We make welding cells in small series and sell them through dealers, who install and service them. We need a floor-mounted six-axis arc welding robot arm for these cells, 300 a year.

1. Payload 6 kg on a tool flange to ISO 9409-1-63-4-M6, with its centre of gravity up to 80 mm off the flange's axis and 50 mm in front of its face.
2. Level reach of 1,200 mm from the column's axis to the flange; the column turns through 270°.
3. At least 100°/s on the three main axes and 200°/s on the three wrist axes.
4. Repeatability at the wire tip within 0.2 mm.
5. Base and column no wider than 500 mm. The last 300 mm before the wrist centre no wider than 145 mm, to enter fixtures.
6. No more than 220 kg with floor plate, wire feeder and torch. It travels assembled and is lifted by crane.
7. Four M12 floor anchors on a 370 mm square.
8. It carries our wire feeder: 242 x 152 x 144 mm, 6.5 kg, M8 feet on 160 x 136 mm. The torch's hose may be 1 m long at most. Current, gas and wire arrive in a 36 mm bundle.
9. Supply 200 V three-phase, 3 kVA, from a separate cabinet. Every axis holds when power fails. Stop contacts suit ISO 13849-1 category 3.
10. It works two shifts a day in spatter, fume and grinding dust. Welding current must stay out of its bearings.
11. A dealer's fitter can change a wrist motor with the wrist on the arm, and reset any axis to zero without instruments.

# The design

## What the joints must hold

I take 43 kg hanging at the elbow: forearm, wrist, feeder and payload (estimated). The lower arm adds 14 kg. With the arm 50° back, the shoulder sees 43 x 9.81 x 0.6 x sin 50° plus about 30, or 225 N m.

With the forearm level, the elbow sees 14 kg of wrist at 0.6 m, 6 kg of payload at 1.0 m and 9 kg of feeder and platform at 0.16 m: about 155 N m.

## Where the motors go

| Choice | Taken | Alternative | Why it loses |
|---|---|---|---|
| Shoulder and elbow drives | Two ball screws behind the column | A geared motor outside each cheek | Each 750 W motor is 204 mm long and would start 92 mm from the middle: 592 mm wide without reducers |
| Elbow transmission | Crank on the shoulder axis, link to the forearm's tail | Motor at the elbow | The forearm's 155 N m would pass into the shoulder |
| Bend and twist motors | Inside the rolling forearm | Bend motor on the bend axis | 60 + 125 mm to one side alone, against 145 mm in all |
| Feeder | On the forearm | On the column | The torch works over 1 m away, beyond its hose |

Crank, link, lower arm and forearm form a 600 x 130 mm parallelogram. The lower arm can lean 50° back and 45° forward.

## Screws, gimbals and springs

A 750 W motor gives 2.4 N m at 3,000 rpm. Through a 10 mm lead that is 2π x 2.4 x 0.9 / 0.010 = 1,350 N. The 200 mm levers have an effective arm of 134 to 200 mm, so the least rated torque is 180 N m.

That doesn't hold 225 N m. Two extension springs between turret and arm give 2 x 1,108 N x 98.5 mm = 218 N m at 50° back. The most that is left, at about 28° of lean, is some 47 N m.

A loaded lever twists, and a rigidly held nut would take that as a moment through its balls. Each nut therefore rocks in a gimbal on two needle cups. The 500 N m peak on the shortest arm is 3.7 kN, or 1.9 kN a cup.

With the elbow wide open, the link works on a lever of only 69 mm and carries 7.2 kN. Its net section at a 7 mm fixture hole is 13 x 15 mm: 37 MPa, and about 30 more in bending, since the bearings sit 2 mm off its middle. The link's 6205 bearings are rated 7.8 kN static.

## Six drives

| Axis | Needed | Rated / peak, N m | Gearing | Speed at 3,000 rpm |
|---|---|---|---|---|
| Swing | Acceleration only | 200 / 450 | Belt 24:36, strain wave 80:1 | 150°/s |
| Shoulder | 47 N m | 180 / 500 | Screw, 84 to 126:1 | 143°/s at least |
| Elbow | 155 N m | 180 / 500 | Same | 143°/s at least |
| Roll | 14 N m | 21 / 45 | Strain wave 50:1, gears 30:40 | 270°/s |
| Bend | 14 N m | 17 / 30 | Mitre gears, belt, strain wave 80:1 | 225°/s |
| Twist | 4.7 N m | 6 / 15 | Mitre gears, belt, strain wave 100:1 | 300°/s at 5,000 rpm |

The turret runs on a 160 x 295 mm crossed roller ring. 

On bend and twist the reducers come last, so play in belts and mitre gears is divided by 80 or 100. Bending also turns the twist axis, which the controller corrects.

The roll gears come after their reducer. Their 0.2 mm of backlash at 40 mm radius would be 2 mm at a wire tip 400 mm off the roll axis. The wheel is therefore split: six springs of 133 N at 29.5 mm press its halves against opposite flanks with 23 N m, above the rated 21.

## Castings, bars and sheet at 300 a year

This volume suits sand patterns. Cores give the hollow limbs; the castings have 1.5° of draft and mostly 2.5 mm of stock on machined faces. The turret casting is some 30 kg in aluminium (estimated). In iron at the same walls it would be about 80 kg and break the mass limit.

| Pieces | Material | Process |
|---|---|---|
| Turret, lower arm, forearm housing, wrist base, screw housings | Aluminium A356 | Sand cast, machined |
| Base; crank | Cast iron; ductile iron | Sand cast, machined |
| Rear link | Steel S355 | Laser-cut, eyes bored in one set-up |
| Roll gear, leaf, pinion | 42CrMo4 | Turned, hobbed, hardened |
| Main pivot shafts and pins | 42CrMo4 | Turned; shafts and nut pins ground |
| Swing and small wrist shafts, nut carriers, spring rods | C45 | Turned; shafts ground |
| Nut cradles | C45 | Milled |
| Gear case, wrist gearbox, wrist body | Aluminium 6061-T6 | Milled |
| Spines | Aluminium 6061-T6 | Sawn bar, milled |
| Turret covers, hood, slot guard | Steel DC01 | Laser-cut, rolled or folded |
| Insulator | Phenolic laminate | Turned |

Motors with brakes and encoders, reducers, ball screws, bearings, belts, springs, boots, switches, feeder and torch are bought.

## Cables through the turning column

Three trunks of 10, 11 and 13 mm rise through a fixed tube in the swing reducer. They fill half of its 28 mm liners. Each has at least 880 mm free, so 150° of swing twists it 170° a metre; the cable allows 180.

The arm's harness passes under a front cover, behind the elbow and through the roll tube. The welding bundle is clamped on the forearm only. It slides through a guide behind the column and draws its slack from a loop on the floor.

## Building and servicing it

Base, swing drive and turret come first. Lower arm, crank, link and both actuators are built on the bench and enter the turret as one group, and the shoulder shaft is pushed through. Each screw's top plate floats until its nut, run up to it, has lined up the bearing. The springs are pinned with the arm upright, where they pull least. Forearm, wrist, torch and covers follow.

The bend motor drops through a lower hatch. The wrist gearbox then swivels and lifts the twist motor through an upper one. Paired dots mark each joint's zero; on the swing axis, one dot meets the skirt's front seam. On the twist axis, one motor turn moves the dots 2.7 mm, so the eye finds the right turn and the encoder gives the rest.

## Against the brief

1. **Payload:** met on static torque; the elbow uses 155 of 180 N m, bend 14 of 17 and twist 4.7 of 6.
2. **Reach and swing:** met; 600 sin 45° + 831 + 128 = 1,383 mm, and 300°.
3. **Speed:** met; the drives are set to 110°/s or more on the main axes and 225°/s or more on the wrist.
4. **Repeatability:** to be tested.
5. **Width:** met for base and column, 430 mm over the floor plate and 444 mm over the trunnion caps. The bare wrist is 129 mm over the belt covers' screw heads, but with the torch fitted the target is missed: its hose bows out about 200 mm to one side. Before release the hose must be guided within the 145 mm, and how far the wrist can then still roll, bend and twist must be worked out.
6. **Mass:** met by estimate, 190 kg. The lift by crane is missed: both eyebolts stand 124 mm ahead of the column's axis and only about as high as the estimated centre of gravity, so the robot may tilt or turn over on them. Before release, and before any robot goes on a crane, it must get lifting points above and around its centre of gravity in the transport pose. That pose, the centre of gravity in it and a way for the slings past springs, ball screws and forearm must be worked out. The model still lacks both these lifting points and the hose guide named under Width.
7. **Anchors:** met, 370 mm square.
8. **Feeder, hose, bundle:** met; the platform is drilled on 160 x 136 mm, the clamp takes 36 mm, and the hose is 880 mm long. Whether it follows the wrist over its whole travel is to be tested.
9. **Supply and stopping:** 200 V as asked. The motors add up to 2.6 kW, and with their losses could pass 3 kVA if all ran at rated power at once, so the draw over the hardest cycle must be worked out before release, and the controller must limit it if it passes 3 kVA. The supply is then to be tested. Every motor has a brake, and the overtravel switches have two contacts each. Holding and the whole stop circuit are to be tested with the cabinet.
10. **Environment:** boots, seals and guards are fitted; two-shift life is to be tested. A 14 mm insulating disc parts torch and flange, with 1.4 mm of air over its screw heads; insulation is to be tested, also inside the feeder, which is screwed straight to its platform. If the feeder's drive isn't insulated from its case, its feet need insulating bushes and pads, which aren't in the model yet.
11. **Service:** provided for; to be tested with a fitter.
12. **Volume:** the processes suit 300 a year; not costed.

The weak spots that I accept or leave open:
- The link bearings have 8% in hand at the peak.
- The trunks have 6% in hand on twist.
- The balance springs have an estimated fatigue factor of 1.33.
- Swing ends on a buffered post, without overtravel switches.
- The large castings may keep small voids at their heavy places. This stays open: the first castings must be X-rayed there, and the pattern's feeding changed if a void reaches a bearing seat or thread.

design.py (build123d, millimetres) builds the pieces and their assembly, and ends with product, the parts list, where each made piece names the folder of its shop programs. Part 1 of 5:

FILE: design.py
"""Six-axis arc welding robot with two ball-screw actuators, a parallelogram and a belt-driven wrist."""
from collections import defaultdict, namedtuple
from contextlib import contextmanager
from functools import cache
from math import acos, atan2, cos, degrees, hypot, pi, radians, sin, sqrt, tan

from build123d import *


# ---------------------------------------------------------------- skeleton and pose
SHOULDER_Z = 688
ARM_LENGTH = 600
ROLL_OFFSET = 66            # roll axis above the elbow
FOREARM_LENGTH = 828
FLANGE_DISTANCE = 128
LINK_EYE = (128, -22)       # short side of the parallelogram, behind and under the elbow
LEVER_RADIUS = 200          # shoulder axis to ball nut
TRUNNION_X, TRUNNION_Z = 226, 441
ACTUATOR_Y = 138
SPRING_Y, SPRING_FOOT_Z, SPRING_PIN_Z = 73.5, 800, 491
ARM_LEAN = 46               # back from upright
FOREARM_RISE = 18           # above level
LEVER_DROP = 24             # both levers, below level
TIP_LEAN = 10               # forward from plumb

# ---------------------------------------------------------------- shop standards
DRAFT = 1.5
STOCK = 2.5                 # on cast faces that are machined
EDGE = 0.5                  # lead-in on turned edges
PRESS = 0.05                # interference of a ground shaft in a bored hole
TURNED_PRESS = 0.08         # and of a turned spigot
PUSH = 0.02                 # play of a g6 journal in a bearing's ring whose load doesn't turn round it
KEYED = 0.02                # interference under a keyed hub
SLIP = 0.04                 # play of a pilot, taken off the spigot
NILOS = 0.3                 # the sheet of a taper roller's sealing ring
PITCH = {3: 0.5, 4: 0.7, 5: 0.8, 6: 1.0, 8: 1.25, 10: 1.5, 12: 1.75}
CLEARANCE = {3: 3.4, 4: 4.5, 5: 5.5, 6: 6.6, 8: 9, 10: 11, 12: 13.5}
HEAD = {3: 5.5, 4: 7, 5: 8.5, 6: 10, 8: 13, 10: 16, 12: 18}
COUNTERBORE = {3: 6.5, 4: 8, 5: 10, 6: 11, 8: 15, 10: 18}
SINK = 2.24                 # ISO 10642 head, in diameters
WASHER_T = 1.6              # ISO 7089 M6
CENTRE = [(0, 0)]
BOTH = (-1, 1)              # near side, far side
ON_BASE = (Align.CENTER, Align.CENTER, Align.MIN)


# ---------------------------------------------------------------- planes and patterns
def up(z, x=0, y=0):
    return Plane((x, y, z), (1, 0, 0), (0, 0, 1))


def down(z, x=0, y=0):
    return Plane((x, y, z), (1, 0, 0), (0, 0, -1))


def side(way, y, x=0, z=0):
    """A face at way * y that looks toward that side."""
    return Plane((x, way * y, z), (1, 0, 0), (0, way, 0))


def rear(x, y=0, z=0):
    return Plane((x, y, z), (0, 1, 0), (1, 0, 0))


def front(x, y=0, z=0):
    return Plane((x, y, z), (0, 1, 0), (-1, 0, 0))


def radial(angle, radius, z):
    """A face that looks away from the Z axis."""
    return Plane((*polar(radius, angle), z), (*polar(1, angle + 90), 0), (*polar(1, angle), 0))


def leaning(plane, way):
    """The same plane, tipped by the draft toward a direction."""
    normal = plane.z_dir * cos(radians(DRAFT)) + Vector(way) * sin(radians(DRAFT))
    return Plane(plane.origin, plane.x_dir, normal)


def polar(radius, angle):
    return radius * cos(radians(angle)), radius * sin(radians(angle))


def circle_of(diameter, count, start=0):
    return [polar(diameter / 2, start + 360 * k / count) for k in range(count)]


def corners(x, y):
    return [(x, y), (-x, y), (-x, -y), (x, -y)]


def oblong(x0, x1, y0, y1, radius=0):
    return [(x0, y0, radius), (x1, y0, radius), (x1, y1, radius), (x0, y1, radius)]


def mirrored(half):
    """An outline that is symmetric about its first axis, from its half."""
    return [*half, *((p[0], -p[1], *p[2:]) for p in reversed(half) if p[1])]


def slot(width, travel, x=0, y=0):
    """A long hole in which a pin of that width slides along X."""
    return oblong(x - (width + travel) / 2, x + (width + travel) / 2, y - width / 2, y + width / 2, width / 2)


def keyhole(radius, half, end, corner):
    """A disc with a bar of half-width `half` that runs out to `end`."""
    root = sqrt(radius ** 2 - half ** 2)
    return [(end, -half, corner), (end, half, corner), (root, half), (-radius, 0, "arc"), (root, -half)]


def outline(shape):
    """A face from a diameter, (outer, inner) diameters, or corners (x, y[, radius]); (x, y, "arc") lies on an arc between its neighbours."""
    if isinstance(shape, (int, float)):
        return Face(Wire.make_circle(shape / 2))
    if isinstance(shape, tuple):
        return Face(Wire.make_circle(shape[0] / 2), [Wire.make_circle(shape[1] / 2)])
    points = []
    for k, (x, y, *more) in enumerate(shape):
        here = Vector(x, y)
        if not more or not more[0] or more[0] == "arc":
            points.append((here, bool(more) and more[0] == "arc"))
            continue
        a, b = ((Vector(*shape[j % len(shape)][:2]) - here).normalized() for j in (k - 1, k + 1))
        half = acos(a.dot(b)) / 2
        leg, rise = more[0] / tan(half), more[0] / sin(half) - more[0]
        points += [(here + a * leg, False), (here + (a + b).normalized() * rise, True), (here + b * leg, False)]
    edges = []
    for k, (here, on_arc) in enumerate(points):
        after, next_on_arc = points[(k + 1) % len(points)]
        if on_arc:
            edges.append(Edge.make_three_point_arc(points[k - 1][0], here, after))
        elif not next_on_arc and (after - here).length > 1e-6:
            edges.append(Edge.make_line(here, after))
    face = Face(Wire(edges))
    return face if face.normal_at().Z > 0 else -face


def prism(plane, shape, height):
    """The outline on that plane, raised along its normal."""
    return Solid.extrude(plane * outline(shape), plane.z_dir * height)


def revolved(profile, angle=360):
    """Corners (radius, z) turned about Z."""
    return Solid.revolve(Plane.XZ * outline(profile), angle, Axis.Z)


def inset(shape, by):
    """The same corners, moved square to their edges."""
    way = 1 if sum(a[0] * b[1] - b[0] * a[1] for a, b in zip(shape, shape[1:] + shape[:1])) > 0 else -1
    moved = []
    for k, (x, y, *more) in enumerate(shape):
        here = Vector(x, y)
        a, b = (here - Vector(*shape[k - 1][:2])).normalized(), (Vector(*shape[(k + 1) % len(shape)][:2]) - here).normalized()
        normal = Vector(-a.Y - b.Y, a.X + b.X).normalized()
        step = normal * (way * by / normal.dot(Vector(-a.Y, a.X)))
        moved.append((x + step.X, y + step.Y, *(max(r - by * way * (1 if a.cross(b).Z > 0 else -1), 0.5) if r else 0 for r in more)))
    return moved


def drafted(shape, stations, edge=0, parting=0):
    """A side view (x, z) drawn along Y through the stations, with draft away from the parting, and its outer edges rounded."""
    def at(y, more=0):
        shrink = abs(y - parting) * tan(radians(DRAFT)) + more
        return (side(-1, -y) * outline(shape - 2 * shrink if isinstance(shape, (int, float)) else inset(shape, shrink))).outer_wire()
    rows = [(y, 0) for y in stations]
    for end in (0, -1):
        if edge and stations[end] != parting:
            y, way = stations[end], 1 if end else -1
            turn = [(y - way * edge * (1 - sin(radians(a))), edge * (1 - cos(radians(a)))) for a in (0, 30, 60, 90)]
            rows = rows[:-1] + turn if end else turn[::-1] + rows[1:]
    return Solid.make_loft([at(*row) for row in rows], ruled=True)


def turned(outside, inside=()):
    """The half section of a turned piece from its steps (diameter, from, to), with a lead-in on every outer corner."""
    def flank(steps):
        return list(dict.fromkeys((d / 2, z) for d, z0, z1 in steps for z in (z0, z1)))
    bottom, top = outside[0][1], outside[-1][2]
    bore = flank(inside)
    if not inside or inside[0][1] > bottom:
        bore = [(0, bottom), *([(0, inside[0][1])] if inside else []), *bore]
    if not inside or inside[-1][2] < top:
        bore = [*bore, *([(0, inside[-1][2])] if inside else []), (0, top)]
    loop, profile = [*flank(outside), *bore[::-1]], []
    for k, (r, z) in enumerate(loop):
        a, b = Vector(r, z) - Vector(*loop[k - 1]), Vector(*loop[(k + 1) % len(loop)]) - Vector(r, z)
        if r and min(a.length, b.length) > 2.2 * EDGE and a.normalized().cross(b.normalized()).Z > 0.99:
            profile += [tuple(Vector(r, z) + step.normalized() * EDGE)[:2] for step in (-a, b)]
        else:
            profile.append((r, z))
    return profile


# ---------------------------------------------------------------- machined features
# Each starts on its plane and runs against the plane's normal.
Cut = namedtuple("Cut", "kind name plane size depth through", defaults=[False])


def cuts(kind, name, plane, points, size, depth, through=False):
    return [Cut(kind, name, Plane(plane.from_local_coords((x, y, 0)), plane.x_dir, plane.z_dir), size, depth, through) for x, y in points]


def facing(name, plane, shape, stock=6):
    """All that stands above the plane inside the outline comes off."""
    return cuts("pocket", name, plane.offset(stock), CENTRE, shape, stock)


def pocket(name, plane, shape, depth, through=False):
    return cuts("pocket", name, plane, CENTRE, shape, depth, through)


def seat(name, plane, diameter, depth, through=False):
    """An H7 bore with a lead-in."""
    # Bores over 100 are beyond the boring head; they are finished by circular milling, to a gauge
    return cuts("seat", name, plane, CENTRE, diameter, depth, through)


def groove(name, plane, diameter, width):
    """For a snap ring, in the wall of a bore."""
    return cuts("groove", name, plane, CENTRE, diameter, width)


def drilled(name, plane, points, diameter, depth, through=True):
    return cuts("drill", name, plane, points, diameter, depth, through)


def reamed(name, plane, points, diameter, depth, through=False):
    return cuts("ream", name, plane, points, diameter, depth, through)


def tapped(name, plane, points, size, depth, through=False):
    return cuts("tap", name, plane, points, size, depth, through)


def tooling(plane, points, depth):
    # Holes by which a casting is screwed to its fixture
    return drilled("tooling holes", plane, points, 7, depth)


def zero_mark(plane):
    # One of two dots across a joint, which stand in line at its zero
    return drilled("zero mark", plane, CENTRE, 3, 1.5, False)


def grease_way(plane, depth, name="nipple"):
    """The thread for a nipple or a plug, and the hole that leads on from it."""
    return tapped(name, plane, CENTRE, 6, 8) + drilled("grease way", plane.offset(-8), CENTRE, 4, depth - 8)


def bolt_holes(name, plane, points, size, depth, sunk=0):
    """Clearance holes, counterbored by `sunk`."""
    return drilled(name, plane, points, CLEARANCE[size], depth) + (cuts("counterbore", name, plane, points, COUNTERBORE[size], sunk) if sunk else [])


def countersunk(name, plane, points, size, depth):
    return drilled(name, plane, points, CLEARANCE[size], depth) + cuts("sink", name, plane, points, SINK * size, SINK * size / 2)


def pilot_depth(cut):
    """How deep the full diameter is drilled under a blind thread or reamed hole."""
    return cut.depth + (2 * PITCH[cut.size] if cut.kind == "tap" else 1)


def cutter(cut):
    """The metal that a feature takes away."""
    if cut.kind in ("pocket", "counterbore", "groove"):
        return prism(cut.plane, cut.size, -cut.depth)
    r, deep = cut.size / 2, cut.depth
    if cut.kind == "sink":
        profile = [(0, 0), (r, 0), (0, -r)]
    elif cut.kind == "seat":
        profile = [(0, 0), (r + EDGE, 0), (r, -EDGE), (r, -deep), (0, -deep)]
    elif cut.through:
        profile = [(0, 0), (r, 0), (r, -deep), (0, -deep)]
    elif cut.kind == "drill":
        profile = [(0, 0), (r, 0), (r, -deep), (0, -deep - r * tan(radians(31)))]
    else:
        core, floor = r - (PITCH[cut.size] / 2 if cut.kind == "tap" else 0.1), -pilot_depth(cut)
        profile = [(0, 0), (r, 0), (r, -deep), (core, -deep), (core, floor), (0, floor - core * tan(radians(20)))]
    return revolved(profile).moved(Location(cut.plane))


def machine(features):
    """Takes the features off the part that is being built: faces and pockets, then seats, then holes."""
    for kinds in (("pocket",), ("seat",), ("drill", "tap", "ream"), ("counterbore", "sink", "groove")):
        if tools := [cutter(c) for c in features if c.kind in kinds]:
            add(tools, mode=Mode.SUBTRACT)


def lathe_piece(profile, features=()):
    with BuildPart() as piece:
        with BuildSketch(Plane.XZ):
            add(outline(profile))
        revolve(axis=Axis.Z)
        machine(features)
    return piece.part


def plate_piece(shape, thickness, features=()):
    with BuildPart() as piece:
        with BuildSketch():
            add(outline(shape))
        extrude(amount=thickness)
        machine(features)
    return piece.part


def cast_piece(body, room, features):
    with BuildPart() as piece:
        add(body)
        add(room, mode=Mode.SUBTRACT)
        machine(features)
    return piece.part


# A sheet panel: outline, holes (x, y, diameter) and flanges (from, to, angle, panel). A flange lies to the right of
# from -> to; its own x runs from `to` back to `from`, and its y away from the bend. Bends have a radius of one thickness.
Panel = namedtuple("Panel", "shape holes flanges", defaults=[(), ()])


def fold(panel, thickness, place=Location()):
    """Adds a panel, its bends and its flanges to the part that is being built."""
    sheet = prism(Plane.XY, panel.shape, thickness)
    for x, y, d in panel.holes:
        sheet = sheet.cut(prism(up(0, x, y), d, thickness))
    add(sheet.moved(place))
    for start, end, angle, flange in panel.flanges:
        edge = Vector(*start) - Vector(*end)
        root = place * Location((*end, 0), (0, 0, degrees(atan2(edge.Y, edge.X))))
        hinge = 2 * thickness if angle > 0 else -thickness
        section = Plane.XZ * outline(oblong(0, edge.length, 0, thickness))
        add(Solid.revolve(section, abs(angle), Axis((0, 0, hinge), (angle, 0, 0))).moved(root))
        fold(flange, thickness, root * Pos(0, 0, hinge) * Rot(angle, 0, 0) * Pos(0, 0, -hinge))


def sheet_piece(panel, thickness, features=()):
    with BuildPart() as piece:
        fold(panel, thickness)
        machine(features)
    return piece.part


# ================================================================ floor plate and base
PLATE_SIDE, PLATE_T = 430, 12
PLATE_OUTLINE = oblong(-PLATE_SIDE / 2, PLATE_SIDE / 2, -PLATE_SIDE / 2, PLATE_SIDE / 2, 6)
ANCHORS = corners(185, 185)
FOOT_BOLTS = circle_of(386, 6, 30)
PLATE_CUTS = [*drilled("anchor holes", up(PLATE_T), ANCHORS, CLEARANCE[12], PLATE_T), *countersunk("base screws", down(0), FOOT_BOLTS, 10, PLATE_T)]

BASE_R, DECK_Z, BASE_WALL = 212, 72, 10
RING_Z, RING_H, RING_BORE, RING_SPLIT, RING_D = 215, 35, 160, 216, 295      # crossed roller ring RU228
INNER_RING_BOLTS, OUTER_RING_BOLTS = circle_of(184, 12, 15), circle_of(270, 12, 15)
CUP_Z, CUP_BORE, CUP_BOLTS = 202, 36, circle_of(52, 8)
TUBE_BORE, TUBE_SEAT, TUBE_FOOT, TUBE_Z, TUBE_TOP, BELL_Z = 31, 34, 187, 188, 343, 224
SOCKET_X, SOCKET_Z, SOCKET_ANGLES, SOCKET_BOLTS = 214, 39, (-18, 0, 18), corners(15.5, 15.5)
SOCKET_FACES = [leaning(radial(angle, SOCKET_X, SOCKET_Z), (0, 0, 1)) for angle in SOCKET_ANGLES]
# Beside the master keyway each socket has two more, at angles of its own, so that no plug enters another's socket: coding, angles, insert
SOCKETS = {"Signal socket": ("B", (60, 165), "55 signal pins"), "Wrist socket": ("A", (140, 290), "19 pins of 13 A"), "Socket": ("N", (100, 235), "19 pins of 13 A")}
# The trunks, in the sockets' order: diameter, place across the clamp in the base, place in the cable tube
Trunk = namedtuple("Trunk", "d y in_tube")
TRUNKS = {"signal trunk": Trunk(10, -54, (0.5, -8)), "wrist trunk": Trunk(11, 0, (7, 2.5)), "main trunk": Trunk(13, 54, (-5.5, 3))}
# The clamp's two halves close on each other under the deck, with the sheaths squeezed by 0.5
TRUNK_CLAMP_X, TRUNK_CLAMP_T, TRUNK_CLAMP_H, TRUNK_CLAMP_HALF, TRUNK_SQUEEZE = 141, 15, 20, 67, 0.5
TRUNK_CLAMP_Z, TRUNK_CLAMP_BOLTS = DECK_Z - BASE_WALL - TRUNK_CLAMP_H, [(0, -32), (0, 32)]
LINER_BORE, LINER_LENGTH, LINER_BELL = 28, 25, 8        # a plastic bush with a bell mouth in each end of the cable tube
STOP_X, STOP_D, STOP_BOSS_Z, STOP_SOCKET, STOP_TOP, STOP_SLEEVE = 162, 20, 104, 36, 160, 34
STOP_SET_SCREW = tapped("stop set screw", rear(STOP_X + 28, 0, STOP_BOSS_Z - STOP_SOCKET / 2), CENTRE, 6, 19, True)
EARTH_POINT = Plane((140, 100, DECK_Z - BASE_WALL), (*polar(1, 35), 0), (0, 0, -1))
STEP_R, STEP_Z = BASE_R - 5.7, 66
RIM_SCREWS = [leaning(radial(w * angle, r, z), (0, 0, 1)) for w in BOTH for angle, r, z in ((35, STEP_R, STEP_Z), (104, STEP_R, STEP_Z), (165, BASE_R + 0.4, 31))]
BASE_TOOLING = circle_of(370, 4, 45)
BASE_CUTS = [
    *facing("foot", down(PLATE_T), (448, 340)),
    *tapped("foot screws", down(PLATE_T), FOOT_BOLTS, 10, 22),
    *facing("top of the pilot", up(RING_Z + 6), 180),
    *pocket("bearing seat and pilot", up(RING_Z + 12), (250, RING_BORE - SLIP), 12),
    *facing("cup seat", up(CUP_Z), 104),
    *seat("tube bore", up(CUP_Z), TUBE_SEAT, CUP_Z - TUBE_Z, True),
    *tapped("bearing screws", up(RING_Z), INNER_RING_BOLTS, 10, 19),
    *tapped("cup screws", up(CUP_Z), CUP_BOLTS, 8, CUP_Z - TUBE_Z, True),
    *drilled("driver holes", up(DECK_Z), OUTER_RING_BOLTS, 18, BASE_WALL),
    *facing("stop boss", up(STOP_BOSS_Z, STOP_X), 62),
    *seat("stop socket", up(STOP_BOSS_Z, STOP_X), STOP_D, STOP_SOCKET),
    *STOP_SET_SCREW,
    *[c for face in RIM_SCREWS for c in tapped("rim screws", face, CENTRE, 4, 7.5)],
    *zero_mark(radial(180, STEP_R, STEP_Z)),        # under the skirt's front seam
    *tapped("earth screw", EARTH_POINT, CENTRE, 6, BASE_WALL, True),
    *tapped("trunk clamp screws", down(DECK_Z - BASE_WALL, TRUNK_CLAMP_X + TRUNK_CLAMP_T / 2), TRUNK_CLAMP_BOLTS, 6, BASE_WALL, True),
    *tooling(up(DECK_Z), BASE_TOOLING, BASE_WALL),
    *[c for face in SOCKET_FACES for c in drilled("socket hole", face, CENTRE, 25, 18) + tapped("socket screws", face, SOCKET_BOLTS, 4, 8)],
]


def make_floor_plate():
    return plate_piece(PLATE_OUTLINE, PLATE_T, PLATE_CUTS)


@cache
def base_body():
    """A bell with a pedestal; it draws along Z."""
    foot, top, under = PLATE_T - STOCK, RING_Z + STOCK, DECK_Z - BASE_WALL
    with BuildPart() as body:
        add(revolved([(0, CUP_Z + STOCK), (58, CUP_Z + STOCK, 4), (61, top + 6), (83, top + 6), (84, top), (106, top), (116, DECK_Z, 6), (BASE_R - 6, DECK_Z, 2),
                      (BASE_R - 5.5, under - 2), (BASE_R - 0.5, under - 3, 2), (BASE_R + 1, foot), (BASE_R - BASE_WALL, foot), (BASE_R - BASE_WALL - 3, under, 5),
                      (106, under, 10), (97, TUBE_Z, 6), (0, TUBE_Z)]))
        with Locations(*[(x, y, foot) for x, y in FOOT_BOLTS]):
            Cone(13, 15, under - foot + 2, align=ON_BASE)
        pad = Solid.make_loft([(up(z) * outline(oblong(BASE_R - 9, SOCKET_X + grow, -23 - grow, 23 + grow))).outer_wire() for z in (foot, under + 2) for grow in [(SOCKET_Z - z) * tan(radians(DRAFT))]])
        add([pad.rotate(Axis.Z, angle) for angle in SOCKET_ANGLES])
        with BuildSketch(Plane((STOP_X, 0, DECK_Z - 1), (-1, 0, 0), (0, 0, 1))):        # the stop's boss, tied to the pedestal
            add(outline(keyhole(28, 16, 54, 0)))
        extrude(amount=STOP_BOSS_Z + STOCK - DECK_Z + 1, taper=DRAFT)
    return body.part


def make_base():
    return cast_piece(base_body(), [], BASE_CUTS)


# The tube centres the swing reducer's cup, and carries the input shaft's lower bearing
CABLE_TUBE = turned([(TUBE_SEAT + PRESS, TUBE_FOOT, CUP_Z), (CUP_BORE - SLIP / 2, CUP_Z, BELL_Z - 1), (35, BELL_Z - 1, BELL_Z + 9), (34.6, BELL_Z + 9, TUBE_TOP)], [(TUBE_BORE, TUBE_FOOT, TUBE_TOP)])
# The post is left soft: a runaway at full speed (73 J) bends it by 10 at about 7.5 kN, which boss and rib bear, and it is then changed
STOP_POST = turned([(STOP_D - SLIP, STOP_BOSS_Z - STOP_SOCKET, STOP_TOP), (18, STOP_TOP, STOP_TOP + STOP_SLEEVE)])
# Half of the trunks' clamp lies in XY, with x across the base and its joint on y = 0.
TRUNK_GROOVES = [p for t in TRUNKS.values() for r in [(t.d - TRUNK_SQUEEZE) / 2] for p in ((t.y - r, 0), (t.y, r, "arc"), (t.y + r, 0))]
TRUNK_CLAMP = [(-TRUNK_CLAMP_HALF, 0), *TRUNK_GROOVES, (TRUNK_CLAMP_HALF, 0), (TRUNK_CLAMP_HALF, TRUNK_CLAMP_H, 3), (-TRUNK_CLAMP_HALF, TRUNK_CLAMP_H, 3)]
TRUNK_CLAMP_CUTS = bolt_holes("screws", Plane((0, TRUNK_CLAMP_H, TRUNK_CLAMP_T / 2), (0, 0, 1), (0, 1, 0)), TRUNK_CLAMP_BOLTS, 6, TRUNK_CLAMP_H)


def make_trunk_clamp():
    return plate_piece(TRUNK_CLAMP, TRUNK_CLAMP_T, TRUNK_CLAMP_CUTS)


def make_cable_tube():
    return lathe_piece(CABLE_TUBE)


def make_stop_post():
    return lathe_piece(STOP_POST)


# ================================================================ turret
CONE_R, CONE_ANGLE, TURRET_WALL = 213, 7, 9
HEM_Z, LIP_Z, SEAM_Z, TURRET_TOP = 78, 165, 250, 778
COVER_T, COVER_GAP = 1.5, 0.15
FLOOR_Z, FLOOR_TOP, SPLINE_Z, INPUT_TOP = 246, 268, 255, 284
SLOT_Y, CHEEK_WALL, SLOT_REAR_Z, SHOULDER_BOSS_Y = 55, 10, 535, 92
SHELF_X, SHELF_Z, SHELF_TOP, SWING_MOTOR_X = -243, 274, 325, -177
SWING_TAKE_UP = 1.6         # the motor slides so far on its screws, to tension the belt
SNAP_RING_Z, SNAP_RING_T, SNAP_GROOVE = 272, 1.5, 59.5      # under the upper input bearing
GREASE_R = 74               # the swing reducer is filled on the near side and vented on the far one, under the drive covers
SHELF_FRONT, SHELF_ROOT, SHELF_SEAM_Z, SHELF_SCREW_Z = (SHELF_X, 47), (-128, 120), 281, 298
SHELF_PLAN = mirrored([(-60, 0), (-60, 150), SHELF_ROOT, (*SHELF_FRONT, 5)])[1:]
EYEBOLT_X, EYEBOLT_Y, EYEBOLT_Z = -124, 119, 522
LUG_Z, LUG_TOP, LUG_R = 391, 492, 50
LUG_OUTER_Y, LUG_BOSS_Y, LUG_GAP, LUG_INNER_Y = 205, 217, 50, 68
LUG_KEY_DEPTH = 21.5        # plain hole over the inner trunnion's set screw
PANEL_X, PANEL_Z, PANEL_TOP = -114, 582, 676
PANEL_BOLT_Y, PANEL_BOLT_Z = 47, 32
PANEL_BOLTS = corners(PANEL_BOLT_Y, PANEL_BOLT_Z)
SPLINE_BOLTS, SLEEVE_BOLTS, TRUNNION_BOLTS = circle_of(120, 12, 15), circle_of(64, 4, 45), circle_of(70, 2, 90)
CLEVIS_BOLTS = [(-35, 0), (35, 0)]
MOTOR_80_BOLTS, MOTOR_60_BOLTS, MOTOR_40_BOLTS = circle_of(90, 4, 45), circle_of(70, 4, 45), circle_of(46, 2, 45)
HOOD_BOLTS = [(-201.5, -58), (-201.5, 58)]
HOSE_ARM_X, HOSE_ARM_Z, HOSE_ARM_BOLTS = 168, 490, [(-10, -22), (-10, 22)]
HOSE_ARM_SEAT = Pos(HOSE_ARM_X, 0, HOSE_ARM_Z) * Rot(0, 0, -DRAFT)
MOTOR_LEAD_Y, MOTOR_LEAD_Z, MOTOR_LEAD_D = 36, 350, 24
EYEBOLT_SEATS = {w: leaning(up(EYEBOLT_Z, EYEBOLT_X, w * EYEBOLT_Y), (0, w, 0)) for w in BOTH}
SHELF_TOOLING, LUG_TOOLING, CHEEK_TOOLING = [(-228, -22), (-228, 22)], [(128, -150), (128, 150)], corners(27, 48)
CHEEK_TOOLING_Z = 552
WINDOW = oblong(-43, 43, 470, 742, 30)      # under the side covers
SKIRT_SCREWS = [(angle, z) for angle in (-151, -119, -61, -29) for z in (177, 240)]
SIDE_COVER_SCREWS = [(-126, 749), (-130, 688), (-119, 593), (-119, 430), (-72, 430), (-66, 584), (-56, 755)]
DRIVE_COVER_Z, DRIVE_COVER_TOP, DRIVE_COVER_HALF = 272, 358, 41
DRIVE_COVER_SCREWS = [(-90 + w * (DRIVE_COVER_HALF - 3), z) for w in BOTH for z in (DRIVE_COVER_Z + 8, DRIVE_COVER_TOP - 8)]
DRIVE_WINDOW = oblong(-60, 60, 288, 344, 15)
STUD_X, STUD_Y, STUD_LENGTH = 134, 104, 60
STUD_SEATS = [leaning(up(LUG_TOP + 4 - STUD_Y * tan(radians(DRAFT)), STUD_X, w * STUD_Y), (0, w, 0)) for w in BOTH]
PAD_R, PAD_HALF, PAD_END = 200, 64, 182
EARTH_Z, EARTH_BOSS = 486, 2        # a bare, faced boss on the far cheek
EARTH_FACE = side(1, SLOT_Y + CHEEK_WALL + EARTH_BOSS, 0, EARTH_Z)
GUARD_SLOPE, GUARD_SCREW_DROP, GUARD_SCREW_XS = 12, 12, (25, 72)
GUARD_PLACE = Pos(-42, 0, 587) * Rot(0, GUARD_SLOPE, 0)
GUARD_SCREWS = [(p.X, -p.Z) for x in GUARD_SCREW_XS for p in [(GUARD_PLACE * Pos(x, 0, -COVER_T - GUARD_SCREW_DROP)).position]]
PANEL_FACE = front(PANEL_X, 0, (PANEL_Z + PANEL_TOP) / 2)


def cone_radius(z):
    return CONE_R - z * tan(radians(CONE_ANGLE))


def on_cone(angle, z, lift=0):
    """The plane that touches the turret's cone there."""
    normal = Vector(*polar(cos(radians(CONE_ANGLE)), angle), sin(radians(CONE_ANGLE)))
    return Plane(Vector(*polar(cone_radius(z), angle), z) + normal * lift, (*polar(1, angle + 90), 0), normal)


def on_shelf(way, share):
    """The shelf's side, that share of the way from its front."""
    start, end = (Vector(x, way * y, SHELF_SCREW_Z) for x, y in (SHELF_FRONT, SHELF_ROOT))
    return Plane(start + (end - start) * share, end - start, (end - start).rotate(Axis.Z, 90 * way))


def on_pad(way, turn=-11, z=217):
    """The side pad's arc, so many degrees from its middle."""
    radius = (PAD_HALF ** 2 + (PAD_R - PAD_END) ** 2) / (2 * (PAD_R - PAD_END))
    return Plane(Pos(0, way * (PAD_R - radius)) * Location(radial(way * (90 - turn), radius, z)))


SKIRT_LIFT = -COVER_T - COVER_GAP
TURRET_CUTS = [
    *seat("main bearing seat", down(FLOOR_Z), RING_D + SLIP, SEAM_Z - FLOOR_Z),
    *pocket("relief over the inner ring", down(SEAM_Z), RING_SPLIT + 8, 2),
    *seat("circular spline seat", down(SEAM_Z + 2), 135, SPLINE_Z - SEAM_Z - 2),
    *seat("seal and input bearing", down(SPLINE_Z), 58, 24),
    *groove("snap ring", down(SNAP_RING_Z - SNAP_RING_T - 0.1), SNAP_GROOVE, SNAP_RING_T + 0.1),
    *pocket("input passage", down(SPLINE_Z + 24), 54, INPUT_TOP - SPLINE_Z - 24, True),
    *tapped("main bearing screws", down(SEAM_Z), OUTER_RING_BOLTS, 10, FLOOR_TOP - SEAM_Z, True),
    *tapped("circular spline screws", down(SPLINE_Z), SPLINE_BOLTS, 8, FLOOR_TOP - SPLINE_Z, True),
    *tapped("grease holes", down(SEAM_Z + 2), [(0, w * GREASE_R) for w in BOTH], 6, FLOOR_TOP - SEAM_Z - 2, True),
    *facing("cheek tops", up(TURRET_TOP), oblong(-110, 130, -135, 135, 12)),
    *facing("motor seat", up(SHELF_TOP, SWING_MOTOR_X), oblong(-41.5, 41.5, -41.5, 41.5, 5)),
    *[c for w in BOTH for c in facing("hood seat", up(SHELF_TOP, 0, w * 56), oblong(-219, -183, -20, 20, 5))],
    *tooling(up(SHELF_TOP + 3), SHELF_TOOLING, SHELF_TOP + 3 - SHELF_Z),
    *tooling(up(LUG_TOP + 1), LUG_TOOLING, 16),
    *tooling(down(LUG_Z - 1), LUG_TOOLING, 16),
    *pocket("motor spigot", up(SHELF_TOP, SWING_MOTOR_X), slot(70.2, SWING_TAKE_UP), 12, True),
    *tapped("motor screws", up(SHELF_TOP, SWING_MOTOR_X), MOTOR_80_BOLTS, 5, 11, True),
    *tapped("hood screws", up(SHELF_TOP), HOOD_BOLTS, 4, 11, True),
    *tapped("hood lip screws", PANEL_FACE, PANEL_BOLTS[:2], 4, 12, True),
    *tapped("front plate screws", PANEL_FACE, PANEL_BOLTS[2:], 4, 12, True),
    *tapped("hose arm screws", Plane(HOSE_ARM_SEAT * Location(rear(0))), HOSE_ARM_BOLTS, 8, 12),
    *drilled("motor leads", rear(172, 0, MOTOR_LEAD_Z), [(-MOTOR_LEAD_Y, 0), (MOTOR_LEAD_Y, 0)], MOTOR_LEAD_D, 22),
    *bolt_holes("guard screws", side(1, SLOT_Y + CHEEK_WALL), GUARD_SCREWS, 5, CHEEK_WALL),
    *cuts("counterbore", "earth face", EARTH_FACE.offset(4), CENTRE, 26, 4),
    *tapped("earth screw", EARTH_FACE, CENTRE, 6, CHEEK_WALL + EARTH_BOSS + 1, True),
    *[c for face in STUD_SEATS for c in tapped("stud", face, CENTRE, 10, 13, True)],
    *zero_mark(on_cone(-152, SHOULDER_Z)),      # level with the pointer on the arm's drum when the arm is upright
]
for way in BOTH:
    shoulder_face, lug_face = side(way, SHOULDER_BOSS_Y, 0, SHOULDER_Z), side(way, LUG_BOSS_Y, TRUNNION_X, TRUNNION_Z)
    lug_tip = rear(TRUNNION_X + LUG_R + 1, way * (LUG_INNER_Y + ACTUATOR_Y - LUG_GAP) / 2, TRUNNION_Z)
    TURRET_CUTS += [
        *facing("shoulder boss", shoulder_face, 84),
        *seat("shoulder bore", shoulder_face, 50, SHOULDER_BOSS_Y - SLOT_Y, True),
        *tapped("sleeve screws", shoulder_face, SLEEVE_BOLTS, 6, 13),
        *facing("trunnion boss", lug_face, 120),
        *seat("trunnion bore", lug_face, 50, LUG_BOSS_Y - ACTUATOR_Y - LUG_GAP, True),
        *reamed("inner trunnion bore", side(way, ACTUATOR_Y - LUG_GAP, TRUNNION_X, TRUNNION_Z), CENTRE, 25, ACTUATOR_Y - LUG_GAP - LUG_INNER_Y, True),
        *drilled("key hole", lug_tip, CENTRE, CLEARANCE[8], LUG_KEY_DEPTH),
        *tapped("trunnion set screw", lug_tip.offset(-LUG_KEY_DEPTH), CENTRE, 8, 18),
        *tapped("trunnion screws", lug_face, TRUNNION_BOLTS, 6, 13),
        *tapped("clevis screws", up(TURRET_TOP, 0, way * SPRING_Y), CLEVIS_BOLTS, 8, 16, True),
        *tooling(side(way, SLOT_Y + CHEEK_WALL, 0, CHEEK_TOOLING_Z), CHEEK_TOOLING, CHEEK_WALL + 1),
        *tapped("eyebolt", EYEBOLT_SEATS[way], CENTRE, 10, 20.5, True),
        *[c for angle, z in SKIRT_SCREWS for c in tapped("skirt screws", on_cone(-way * angle, z, SKIRT_LIFT), CENTRE, 5, TURRET_WALL, True)],
        *[c for angle, z in SIDE_COVER_SCREWS for c in tapped("side cover screws", on_cone(-way * angle, z), CENTRE, 5, TURRET_WALL + 1, True)],
        *[c for angle, z in DRIVE_COVER_SCREWS for c in tapped("drive cover screws", on_cone(-way * angle, z), CENTRE, 5, TURRET_WALL + 1, True)],
        *[c for share in (0.12, 0.88) for c in tapped("plug screws", on_shelf(way, share), CENTRE, 5, TURRET_WALL + 0.5, True)],       # the belt's slack is gauged through these
        *tapped("plug screws", on_pad(way), CENTRE, 5, 12),
    ]


def slab(plan, z0, z1, reach):
    """A plan view between two heights, whose top and bottom are drafted along Y."""
    return prism(up(z0), plan, z1 - z0) & drafted(oblong(-400, 400, z0, z1), (-reach, 0, reach))


@cache
def turret_body():
    """The cone with its shelf, bosses and lugs; it draws along Y."""
    top, lift = TURRET_TOP + 5, tan(radians(DRAFT))
    seams = [p for z in (270, 360) for p in ((cone_radius(z - 2), z - 2), (cone_radius(z) - 1, z), (cone_radius(z + 2), z + 2))]
    with BuildPart() as body:
        add(revolved([(0, LIP_Z), (cone_radius(LIP_Z) + SKIRT_LIFT, LIP_Z), (cone_radius(SEAM_Z) + SKIRT_LIFT, SEAM_Z), (cone_radius(SEAM_Z + 1), SEAM_Z + 1), *seams, (cone_radius(top + 5), top + 5), (0, top + 5)]))
        add(drafted([(-260, 100), (260, 100), (260, top), (-82, top, 55), (-135, 700), (-260, 700)], (-230, 0, 230)), mode=Mode.INTERSECT)
        add(slab(SHELF_PLAN, SHELF_SEAM_Z, SHELF_TOP + 2.9, 160))
        add(slab(inset(SHELF_PLAN, 1), SHELF_Z, SHELF_SCREW_Z, 160))
        add(slab(mirrored([(-70, 120), (EYEBOLT_X - 19, EYEBOLT_Y + 42, 23), (EYEBOLT_X - 23, 20)]), 418, EYEBOLT_Z + EYEBOLT_Y * lift, 170))
        add(drafted([(-140, 320), (-179, 320), (-160, 440, 6), (-140, 440)], (-67, 0, 67)))
        add(slab(mirrored([(PAD_HALF, 150), (PAD_HALF, PAD_END), (0, PAD_R, "arc"), (-PAD_HALF, PAD_END), (-PAD_HALF, 150)]), 203, 258, 210))
        add(drafted(oblong(130, HOSE_ARM_X, HOSE_ARM_Z - 32, HOSE_ARM_Z + 32, 5), (-20, 0, 20)))
        lug_view = [(30, LUG_Z - 4), (TRUNNION_X + LUG_R + 2, LUG_Z - 4, LUG_R), (TRUNNION_X + LUG_R + 2, LUG_TOP + 4, LUG_R), (30, LUG_TOP + 4)]
        lugs = drafted(lug_view, (-LUG_OUTER_Y - 1, 0, LUG_OUTER_Y + 1))
        for way in BOTH:
            outer, inner = ACTUATOR_Y + LUG_GAP, ACTUATOR_Y - LUG_GAP
            fork = [(50, 126), (128, LUG_OUTER_Y, 14), (300, LUG_OUTER_Y), (300, outer), (152, outer, 8), (152, inner, 8), (300, inner), (300, LUG_INNER_Y), (100, LUG_INNER_Y)]
            add(prism(up(LUG_Z - 10), [(x, way * y, *r) for x, y, *r in fork], 130) & lugs)
            with Locations(side(way, outer + 2, TRUNNION_X, TRUNNION_Z)):
                Cone(LUG_R - 2, LUG_R - 3, LUG_BOSS_Y + STOCK - outer - 2, align=ON_BASE)
    return body.part


@cache
def turret_room():
    # The cores: skirt room, belt tunnel, both hollow cheeks, the slot between them, the side windows and the trunnion bores
    def inner(z):
        return cone_radius(z) - TURRET_WALL
    roof = TURRET_TOP - 16
    with BuildPart() as room:
        add(revolved([(0, INPUT_TOP), (38, INPUT_TOP, 4), (41, FLOOR_TOP, 4), (inner(FLOOR_TOP), FLOOR_TOP, 6), (inner(roof), roof, 5), (0, roof)]))
        add(prism(side(-1, 150), [(-200, 690), (-128, 690), (-72, roof + 1), (-200, roof + 1)], -300), mode=Mode.SUBTRACT)
        add(prism(up(SHELF_Z + 9), inset(SHELF_PLAN, 9), SHELF_TOP - 11 - SHELF_Z - 9))
        for way in BOTH:
            add(prism(side(way, SLOT_Y - 1), [(x, -way * z) for x, z in ((-190, 330), (-110, 330), (-60, 450), (190, 520), (190, 790), (-190, 790))], CHEEK_WALL + 1), mode=Mode.SUBTRACT)
            with Locations(side(way, SLOT_Y, 0, SHOULDER_Z)):
                Cone(42, 40, SHOULDER_BOSS_Y + STOCK - SLOT_Y, align=ON_BASE, mode=Mode.SUBTRACT)
        with Locations(side(1, SLOT_Y + CHEEK_WALL - 1, 0, EARTH_Z)):
            Cone(12, 11.5, EARTH_BOSS + STOCK + 1, align=ON_BASE, mode=Mode.SUBTRACT)
        add(prism(up(SHELF_TOP - 11), oblong(-200, -128, -70, 70), 20), mode=Mode.SUBTRACT)
        add(drafted([(-205, SHELF_TOP + 2), (-60, SHELF_TOP + 2), (-60, SLOT_REAR_Z), (185, SLOT_REAR_Z), (160, 815), (-150, 815)], (-SLOT_Y, 0, SLOT_Y)))
        for way in BOTH:
            add(prism(front(PANEL_X, way * (SLOT_Y - 6), PANEL_FACE.origin.Z), oblong(-9, 9, -40, 40, 3), -12), mode=Mode.SUBTRACT)
            add(drafted(inset(WINDOW, -3), (way * (SHOULDER_BOSS_Y + 6), way * 185)))
            add(drafted(inset(DRIVE_WINDOW, -4), (way * 135, way * 198)))
        add(prism(side(-1, SHOULDER_BOSS_Y + 10, 0, SHOULDER_Z), 44, -2 * SHOULDER_BOSS_Y - 20))
        add(revolved([(0, LIP_Z - 34), (inner(LIP_Z) - 1.5, LIP_Z - 30), (inner(LIP_Z) - 1.5, LIP_Z), (inner(FLOOR_Z) - 1.5, FLOOR_Z, 5), (24, FLOOR_Z), (24, INPUT_TOP + 1), (0, INPUT_TOP + 1)]))
        for way in BOTH:        # stop ribs, which meet the buffer 6 degrees past each end of the range
            add(Solid.make_box(32, 12, FLOOR_Z - LIP_Z + 1, Plane((153, -6, LIP_Z))).rotate(Axis.Z, 180 + way * 16), mode=Mode.SUBTRACT)
        for way in BOTH:        # the lugs' roots and the eyebolt bosses are hollow
            add(prism(up(LUG_Z + 11), [(x, way * y, 6) for x, y in ((40, 80), (40, 100), (132, 192), (141, 192), (141, 80))], LUG_TOP - LUG_Z - 22))
            add(prism(up(430), [(x, way * y, 5) for x, y in ((-70, 76), (-70, 98), (-128, 136), (-135, 136), (-135, 76))], 72))
    return [room.part, *[drafted(42, (way * (ACTUATOR_Y + LUG_GAP), way * (LUG_BOSS_Y + 24))).moved(Pos(TRUNNION_X, 0, TRUNNION_Z)) for way in BOTH]]


def make_turret():
    return cast_piece(turret_body(), turret_room(), TURRET_CUTS)


def cone_sector(start, end, z0, z1, lift, thickness=COVER_T):
    """Sheet that lies on the cone between two angles and two heights."""
    section = [(p.X, p.Z) for z, more in ((z0, 0), (z0, thickness), (z1, thickness), (z1, 0)) for p in [on_cone(0, z, lift + more).origin]]
    return revolved(section, end - start).rotate(Axis.Z, start)


def cone_holes(screws, lift, way=-1):
    return [c for angle, z in screws for c in drilled("screws", on_cone(-way * angle, z, lift + COVER_T + 1), CENTRE, 6, COVER_T + 2)]


def make_skirt():
    with BuildPart() as skirt:
        add(cone_sector(-179.7, -0.3, HEM_Z, SEAM_Z - 1, -COVER_T))
        add(cone_sector(-112, -68, 204, SEAM_Z + 5, -4, 8), mode=Mode.SUBTRACT)
        machine(cone_holes(SKIRT_SCREWS, -COVER_T))
    return skirt.part


def side_cover(way):
    def sector(start, end, *more):
        return cone_sector(*sorted((-way * start, -way * end)), *more)
    with BuildPart() as cover:
        add(sector(-149, -41, 418, TURRET_TOP - 1, COVER_GAP))
        for start, end, top in ((-150, -122, 606), (-68, -40, LUG_TOP + 8)):      # round the eyebolt and the lug
            add(sector(start, end, 410, top, -3, 8), mode=Mode.SUBTRACT)
        corner = [(-30, 30), (22, 30), (22, 0.5), (-8, -12, "arc"), (-22.5, -44), (-30, -44)]
        add(prism(on_cone(-way * -136, TURRET_TOP, 10), [(-way * x, y, *more) for x, y, *more in corner], -25), mode=Mode.SUBTRACT)
        machine(cone_holes(SIDE_COVER_SCREWS, COVER_GAP, way))
    return cover.part


def make_near_side_cover():
    return side_cover(-1)


def make_far_side_cover():
    return side_cover(1)


def make_drive_cover():
    with BuildPart() as cover:
        add(cone_sector(-90 - DRIVE_COVER_HALF, -90 + DRIVE_COVER_HALF, DRIVE_COVER_Z, DRIVE_COVER_TOP, COVER_GAP))
        machine(cone_holes(DRIVE_COVER_SCREWS, COVER_GAP))
    return cover.part


# The hood over the swing motor: its front lies in XY, with x across and y up; sides and top fold back.
HOOD_X, HOOD_HALF, HOOD_HEIGHT, HOOD_DEPTH, HOOD_FLARE, HOOD_SLOPE = -237, 39.5, 236, 112, 5, 9


def hood_side(way):
    foot, rise = 2 * COVER_T, HOOD_DEPTH * tan(radians(HOOD_SLOPE))
    length = HOOD_HEIGHT - foot
    def along(height):
        return length - height if way > 0 else height
    tab = [(along(0), 21), (along(0), 47)]
    shape = [(along(0), 0), (along(length), 0), (along(length + rise - 1), HOOD_DEPTH), (along(4), HOOD_DEPTH), (along(4), 56), (along(0), 50)]
    return Panel(shape, (), [(*(tab if way > 0 else tab[::-1]), -90, Panel(oblong(0, 26, 0, 18), [(13, 11, 6)]))])


# The top runs back to the front plate, where its lip goes under that plate's lower screws
HOOD_TOP_HALF = HOOD_HALF + 3 + HOOD_DEPTH * sin(radians(HOOD_FLARE))
HOOD_TOP_DEPTH = (PANEL_X - HOOD_X - 5 * COVER_T + 3 * COVER_T * sin(radians(HOOD_SLOPE))) / cos(radians(HOOD_SLOPE))
HOOD_LIP_Z = SHELF_TOP + HOOD_HEIGHT + 3 * COVER_T * cos(radians(HOOD_SLOPE)) + HOOD_TOP_DEPTH * sin(radians(HOOD_SLOPE))
HOOD_LIP = Panel(oblong(0, 2 * HOOD_TOP_HALF, 0, 19), [(HOOD_TOP_HALF + w * PANEL_BOLT_Y, PANEL_FACE.origin.Z - PANEL_BOLT_Z - HOOD_LIP_Z, 5.5) for w in BOTH])
HOOD_REAR_EDGE = [(HOOD_HALF - 2 + w * HOOD_TOP_HALF, HOOD_TOP_DEPTH) for w in (1, -1)]
HOOD_TOP = Panel([(0, 0), (2 * HOOD_HALF - 4, 0), (2 * HOOD_HALF + 1, 3), *((x, y + dy) for (x, y), steps in zip(HOOD_REAR_EDGE, ((-5, 0), (0, -5))) for dy in steps), (-5, 3)], (), [(*HOOD_REAR_EDGE, HOOD_SLOPE - 90, HOOD_LIP)])
HOOD = Panel(oblong(-HOOD_HALF, HOOD_HALF, 2 * COVER_T, HOOD_HEIGHT), (), [
    ((HOOD_HALF, 2 * COVER_T), (HOOD_HALF, HOOD_HEIGHT), 90 - HOOD_FLARE, hood_side(1)),
    ((-HOOD_HALF, HOOD_HEIGHT), (-HOOD_HALF, 2 * COVER_T), 90 - HOOD_FLARE, hood_side(-1)),
    ((HOOD_HALF - 2, HOOD_HEIGHT), (2 - HOOD_HALF, HOOD_HEIGHT), 90 - HOOD_SLOPE, HOOD_TOP)])
HOOD_PLACE = Plane((HOOD_X, 0, SHELF_TOP), (0, 1, 0), (1, 0, 0))

# The plate above it carries the battery board on its back.
PANEL_HALF = (PANEL_TOP - PANEL_Z) / 2
BOARD_W, BOARD_H, BOARD_T, BOARD_BOLTS, STANDOFF = 72, 64, 1.6, corners(31, 27), 8
BOARD_DROP = 4
FRONT_PLATE = Panel(oblong(-SLOT_Y + 1.5, SLOT_Y - 1.5, -PANEL_HALF + 2, PANEL_HALF - 3),
                    [*((x, y, CLEARANCE[4]) for x, y in PANEL_BOLTS), *((x, y - BOARD_DROP, 4.2) for x, y in BOARD_BOLTS)],
                    [((SLOT_Y - 1.5, PANEL_HALF - 3), (1.5 - SLOT_Y, PANEL_HALF - 3), 90, Panel(oblong(0, 2 * SLOT_Y - 3, 0, 12)))])
FRONT_PLATE_PLACE = rear(PANEL_X - COVER_T, 0, PANEL_FACE.origin.Z)


def make_motor_hood():
    return sheet_piece(HOOD, COVER_T)


def make_front_plate():
    return sheet_piece(FRONT_PLATE, COVER_T)

# The guard floors the slot: its apron starts under the front plate's lip, and its tray sheds spatter over the turret's back
GUARD_LENGTH, GUARD_Y, GUARD_NEAR, APRON_LENGTH, APRON_SLOPE, GUARD_GROMMET, CLINCH_D, HARNESS_D = 190, SLOT_Y - 2 * COVER_T, 1.5 - SLOT_Y, 103, 55, (67, 28), 6.4, 30
GUARD_FLANGE = Panel([(0, 0), (GUARD_LENGTH - 2, 0), (GUARD_LENGTH - 2, 8), (100, 22), (0, 22)], [(x - 2, GUARD_SCREW_DROP, CLINCH_D) for x in GUARD_SCREW_XS])
SLOT_GUARD = Panel(oblong(0, GUARD_LENGTH, GUARD_NEAR, GUARD_Y), [(*GUARD_GROMMET, HARNESS_D)], [
    ((0, GUARD_Y), (0, GUARD_NEAR), APRON_SLOPE - GUARD_SLOPE,
     Panel([(0, 0), (GUARD_Y - GUARD_NEAR, 0), (GUARD_Y - GUARD_NEAR, 3), (-2 * GUARD_NEAR, 5), (-2 * GUARD_NEAR, APRON_LENGTH), (0, APRON_LENGTH)])),
    ((GUARD_LENGTH, GUARD_Y), (2, GUARD_Y), -90, GUARD_FLANGE)])


def make_slot_guard():
    return sheet_piece(SLOT_GUARD, COVER_T)


BOARD_OUTLINE = oblong(-BOARD_W / 2, BOARD_W / 2, -BOARD_H / 2, BOARD_H / 2)
BOARD_PLUGS = {"trunk": (0, -23), "swing": (-25, -2), "shoulder": (-10, -2), "elbow": (5, -2), "wrist": (23.5, -2), "shoulder stop": (17, -11), "elbow stop": (29, -11)}
CELL_Y, CELL_PEGS = 13, [(-23.2, 6), (23.2, -6)]        # the AA holder's two pegs
BOARD_CUTS = [*drilled("screws", up(BOARD_T), BOARD_BOLTS, 3.2, BOARD_T), *drilled("pegs", up(BOARD_T, 0, CELL_Y), CELL_PEGS, 2.6, BOARD_T)]


def make_battery_board():
    return plate_piece(BOARD_OUTLINE, BOARD_T, BOARD_CUTS)


# The hollow input shaft of the swing reducer has a bearing on each side of the wave generator, 48 apart: one in its bell, one in the turret
WAVE_Z, SWING_PULLEY_Z, SWING_SCREW_Z, SWING_SHAFT_D, SWING_KEY_Z = 238, 279, 333, 45, 246
SWING_SHAFT = turned([(55, BELL_Z, WAVE_Z), (SWING_SHAFT_D + KEYED, WAVE_Z, SNAP_RING_Z), (SWING_SHAFT_D, SNAP_RING_Z, SWING_SCREW_Z + 7)],
                     [(47, BELL_Z, BELL_Z + 7), (43, BELL_Z + 7, BELL_Z + 10), (36, BELL_Z + 10, SWING_SCREW_Z + 7)])
SWING_SHAFT_CUTS = [*pocket("keyway", rear(SWING_SHAFT_D / 2 + 0.5, 0, SWING_KEY_Z), oblong(-3, 3, -6, 6, 3), 3),
                    *facing("flat", front(1 - SWING_SHAFT_D / 2, 0, SWING_SCREW_Z), oblong(-14, 14, -5, 5, 4), 2)]
SEAL_SLEEVE = turned([(50, SPLINE_Z - 1, SNAP_RING_Z - 1), (48, SNAP_RING_Z - 1, SNAP_RING_Z)], [(SWING_SHAFT_D, SPLINE_Z - 1, SNAP_RING_Z)])


def make_swing_shaft():
    return lathe_piece(SWING_SHAFT, SWING_SHAFT_CUTS)


def make_seal_sleeve():
    return lathe_piece(SEAL_SLEEVE)


# The arm that guides the welding bundle past the turret lies in XY, with x away from the turret and y up.
HOSE_ARM_T, HOSE_ARM_FOOT, HOSE_ARM_LENGTH = 20, 15, 338
HOSE_CLAMP_BOLTS, LOWER_CLAMP_X = [(-27, 0), (27, 0)], 300
HOSE_ARM = mirrored([(0, 32), (HOSE_ARM_FOOT, 32, 2), (HOSE_ARM_FOOT, 13, 2), (HOSE_ARM_LENGTH, 13, 5)])
HOSE_ARM_CUTS = [*bolt_holes("turret screws", rear(HOSE_ARM_FOOT, 0, HOSE_ARM_T / 2), [(z, 0) for _, z in HOSE_ARM_BOLTS], 8, HOSE_ARM_FOOT),
                 *bolt_holes("clamp screws", up(HOSE_ARM_T, LOWER_CLAMP_X), HOSE_CLAMP_BOLTS, 6, HOSE_ARM_T)]


def make_hose_arm():
    return plate_piece(HOSE_ARM, HOSE_ARM_T, HOSE_ARM_CUTS)


# ================================================================ lower arm: Z along it, from the shoulder axis
ARM_Y, ARM_WALL, ARM_FRONT, ARM_REAR, HUB_R, BOX_TOP = 50, 8, -68, 52, 85, 478
HUB_INNER_Y, FORK_INNER_Y, FORK_Y, FORK_POCKET_Y, FORK_Z, FORK_R = 28, 57, 84, 65, 444, 53
LEVER = polar(LEVER_RADIUS, ARM_LEAN - LEVER_DROP)
BOSS_R, BOSS_Y, NUT_BEARING_SPAN, LEVER_T = 34, 74, 40, 17.5
DUCT_X, DUCT_Y, DUCT_Z, DUCT_KNEE, DUCT_ANGLE, DUCT_RAMP = -72, 33, 58, 322, 8, 156
CAP_BOLTS = circle_of(82, 3, 90)
DUCT_FACE = front(DUCT_X, 0, DUCT_KNEE)
RAMP_FACE = Plane((DUCT_X, 0, DUCT_KNEE), (0, 1, 0), (-cos(radians(DUCT_ANGLE)), 0, -sin(radians(DUCT_ANGLE))))
DUCT_SCREWS, RAMP_SCREWS = [(-22, 252), (0, 252), (22, 252), (-27, 28), (27, 28)], [(0, -142)]
POINTER_R, POINTER_Y = 89, 36
# The elbow meets rubber a degree past each end of its range: the forearm's belly on a wedge, and its tail on a lug
ELBOW_SHUT, ELBOW_OPEN, BUFFER_D, BUFFER_H = -20, 77, 30, 7
BELLY_X, BELLY_Z, TAIL_EDGE, TAIL_BUFFER_Y = -130, 5, [(0, -31), (LINK_EYE[0] + 24, LINK_EYE[1] - 26)], -12


def on_forearm(elbow, plane):
    """A plane of the forearm, as the lower arm sees it at that angle of the elbow."""
    return Plane(Pos(0, 0, ARM_LENGTH) * Rot(0, FOREARM_RISE - ARM_LEAN + elbow, 0) * Location(plane))


def pad_edge(face):
    """The side view of a buffer's seat."""
    return [(p.X, p.Z) for w in BOTH for p in [face.origin + face.x_dir * w * (BUFFER_D / 2 + 2)]]


TAIL_START, TAIL_END = (Vector(x, TAIL_BUFFER_Y, z) for x, z in TAIL_EDGE)
TAIL_RUN = TAIL_END - TAIL_START
SHUT_SEAT = on_forearm(ELBOW_SHUT, up(BELLY_Z - 2 * BUFFER_H, BELLY_X))
OPEN_SEAT = on_forearm(ELBOW_OPEN, Plane(TAIL_START + TAIL_RUN * 0.75, TAIL_RUN, TAIL_RUN.rotate(Axis.Y, -90)).offset(-BUFFER_H))
OPEN_LUG = [*pad_edge(OPEN_SEAT), (ARM_REAR - 1, BOX_TOP - 40), (ARM_REAR - 14, BOX_TOP - 40), (12, BOX_TOP + 4, 4)]
HARNESS_CLAMPS = [(-16, 170), (-16, 390)]       # their screws in the far wall
LEVER_TOOLING, FORK_TOOLING = [(122, 60), (122, 130), (72, 230)], [(-42, 535), (38, 535)]


def nut_bearing_cuts(way, x, z, back):
    """Two 32005 taper rollers, back to back in a lever's boss; `back` is the boss's inner face."""
    outer, inner = side(way, BOSS_Y, x, z), side(-way, -back, x, z)
    return [*facing("nut boss", outer, 90), *seat("outer nut bearing", outer, 47, 15), *pocket("passage", outer.offset(-15), 41, NUT_BEARING_SPAN - 30, True),
            *seat("inner nut bearing", inner, 47, BOSS_Y - NUT_BEARING_SPAN + 15 - back)]


ARM_CUTS = [
    *nut_bearing_cuts(-1, *LEVER, HUB_INNER_Y),
    *facing("cover seat", DUCT_FACE, oblong(-38, 38, 0, DUCT_KNEE - DUCT_Z + 4)),
    *facing("cover ramp", RAMP_FACE, oblong(-38, 38, -DUCT_RAMP - 20, 0)),
    *tapped("cover screws", DUCT_FACE, DUCT_SCREWS, 4, 7),
    *tapped("ramp screw", RAMP_FACE, RAMP_SCREWS, 4, 7),
    *tooling(side(-1, ARM_Y - 1.5), LEVER_TOOLING, LEVER_T),
    *bolt_holes("harness clamp screws", side(1, ARM_Y - 0.5), [(x, -z) for x, z in HARNESS_CLAMPS], 5, ARM_WALL),
    *[c for face in (SHUT_SEAT, OPEN_SEAT) for c in tapped("buffer stud", face, CENTRE, 6, 10)],
    *zero_mark(front(1 - POINTER_R, -POINTER_Y - 6)),
    *zero_mark(up(ARM_LENGTH + FORK_R + 0.5, 0, -FORK_INNER_Y - 6)),
]
for way in BOTH:
    hub_face, fork_face, pin_face = side(way, ARM_Y), side(way, FORK_Y, 0, ARM_LENGTH), side(way, SPRING_Y - 7, 0, SPRING_PIN_Z)
    ARM_CUTS += [
        *seat("shoulder bearing", hub_face, 68, 19 + NILOS),
        *pocket("shoulder passage", hub_face.offset(-19 - NILOS), 61, 3 - NILOS, True),
        *facing("elbow boss", fork_face, 2 * FORK_R + 4),
        *seat("elbow bearing", fork_face, 55, FORK_Y - FORK_INNER_Y, True),
        *tapped("cap screws", fork_face, CAP_BOLTS, 5, 11),
        *tooling(side(way, FORK_POCKET_Y), [(x, -way * z) for x, z in FORK_TOOLING], FORK_POCKET_Y - FORK_INNER_Y),
        *facing("spring boss", pin_face, 52),
        *seat("spring pin bore", pin_face, 16, 6),
        *tapped("spring pin screw", pin_face.offset(-6), CENTRE, 8, SPRING_Y - 14 - ARM_Y + ARM_WALL, True),
    ]


def open_lug():
    return drafted(OPEN_LUG, (2 - ARM_Y, 0, TAIL_BUFFER_Y + BUFFER_D / 2))


@cache
def lower_arm_body():
    """A box with a drum at the shoulder, a lever on the near side and a fork at the elbow; it draws along Y."""
    ramp_x, ramp_z = DUCT_X - 3 - DUCT_RAMP * sin(radians(DUCT_ANGLE)), DUCT_KNEE + DUCT_RAMP * cos(radians(DUCT_ANGLE))
    cheek = [(-72, FORK_Z, 3), (52, FORK_Z, 3), (66, FORK_Z + 22, 6), (64, ARM_LENGTH - 40, 30), (FORK_R + 2, ARM_LENGTH + FORK_R + 2, FORK_R),
             (-FORK_R + 6, ARM_LENGTH + FORK_R + 2, FORK_R - 12), (-74, ARM_LENGTH - 14, 12)]
    with BuildPart() as body:
        add(drafted([(ARM_FRONT, 0), (ARM_REAR, 0), (ARM_REAR, BOX_TOP, 8), (ARM_FRONT, BOX_TOP, 8)], (-ARM_Y + 0.5, 0, ARM_Y - 0.5), 5))
        add(drafted(2 * HUB_R, (-ARM_Y, 0, ARM_Y), 4))
        add(drafted(oblong(-POINTER_R, 6 - HUB_R, -8, 8, 2), (1 - ARM_Y, 0)))
        add(drafted([*pad_edge(SHUT_SEAT), (-38, BOX_TOP - 4), (-90, BOX_TOP - 4)], (-BUFFER_D / 2 - 2, 0, BUFFER_D / 2 + 2)))
        add(open_lug())
        add(drafted([(-50, DUCT_Z), (-50, BOX_TOP - 2), (ramp_x, ramp_z), (DUCT_X - 3, DUCT_KNEE), (DUCT_X - 3, DUCT_Z)], (-DUCT_Y, 0, DUCT_Y)))
        add(drafted([(20, -72), (LEVER[0] + 12, LEVER[1] - 26), (LEVER[0] + 16, LEVER[1] + 22), (40, 340)], (-ARM_Y + 1.5, -ARM_Y + 1.5 + LEVER_T)))
        with Locations(side(-1, HUB_INNER_Y, *LEVER)):
            Cone(BOSS_R + 1, BOSS_R - 0.5, BOSS_Y + STOCK - HUB_INNER_Y, align=ON_BASE)
        for way in BOTH:
            add(drafted(cheek, (way * FORK_INNER_Y, way * (FORK_Y - 1))))
            add(drafted([(-66, FORK_Z + 1), (48, FORK_Z + 1), (48, BOX_TOP + 32), (-66, BOX_TOP + 32)], (way * (ARM_Y - ARM_WALL + 1), way * (FORK_INNER_Y + 1))))
            add(drafted([(-63, FORK_Z - 20), (44, FORK_Z - 20), (56, FORK_Z + 26), (54, ARM_LENGTH - 30), (-63, ARM_LENGTH - 30)], (way * FORK_POCKET_Y, way * 100), parting=way * 100), mode=Mode.SUBTRACT)
            with Locations(side(way, FORK_INNER_Y + 1, 0, ARM_LENGTH)):
                Cone(FORK_R - 1, FORK_R - 2, FORK_Y + STOCK - FORK_INNER_Y - 1, align=ON_BASE)
            with Locations(side(way, FORK_INNER_Y + 1, 0, SPRING_PIN_Z)):
                Cone(24, 23, SPRING_Y - 7 + STOCK - FORK_INNER_Y - 1, align=ON_BASE)
    return body.part
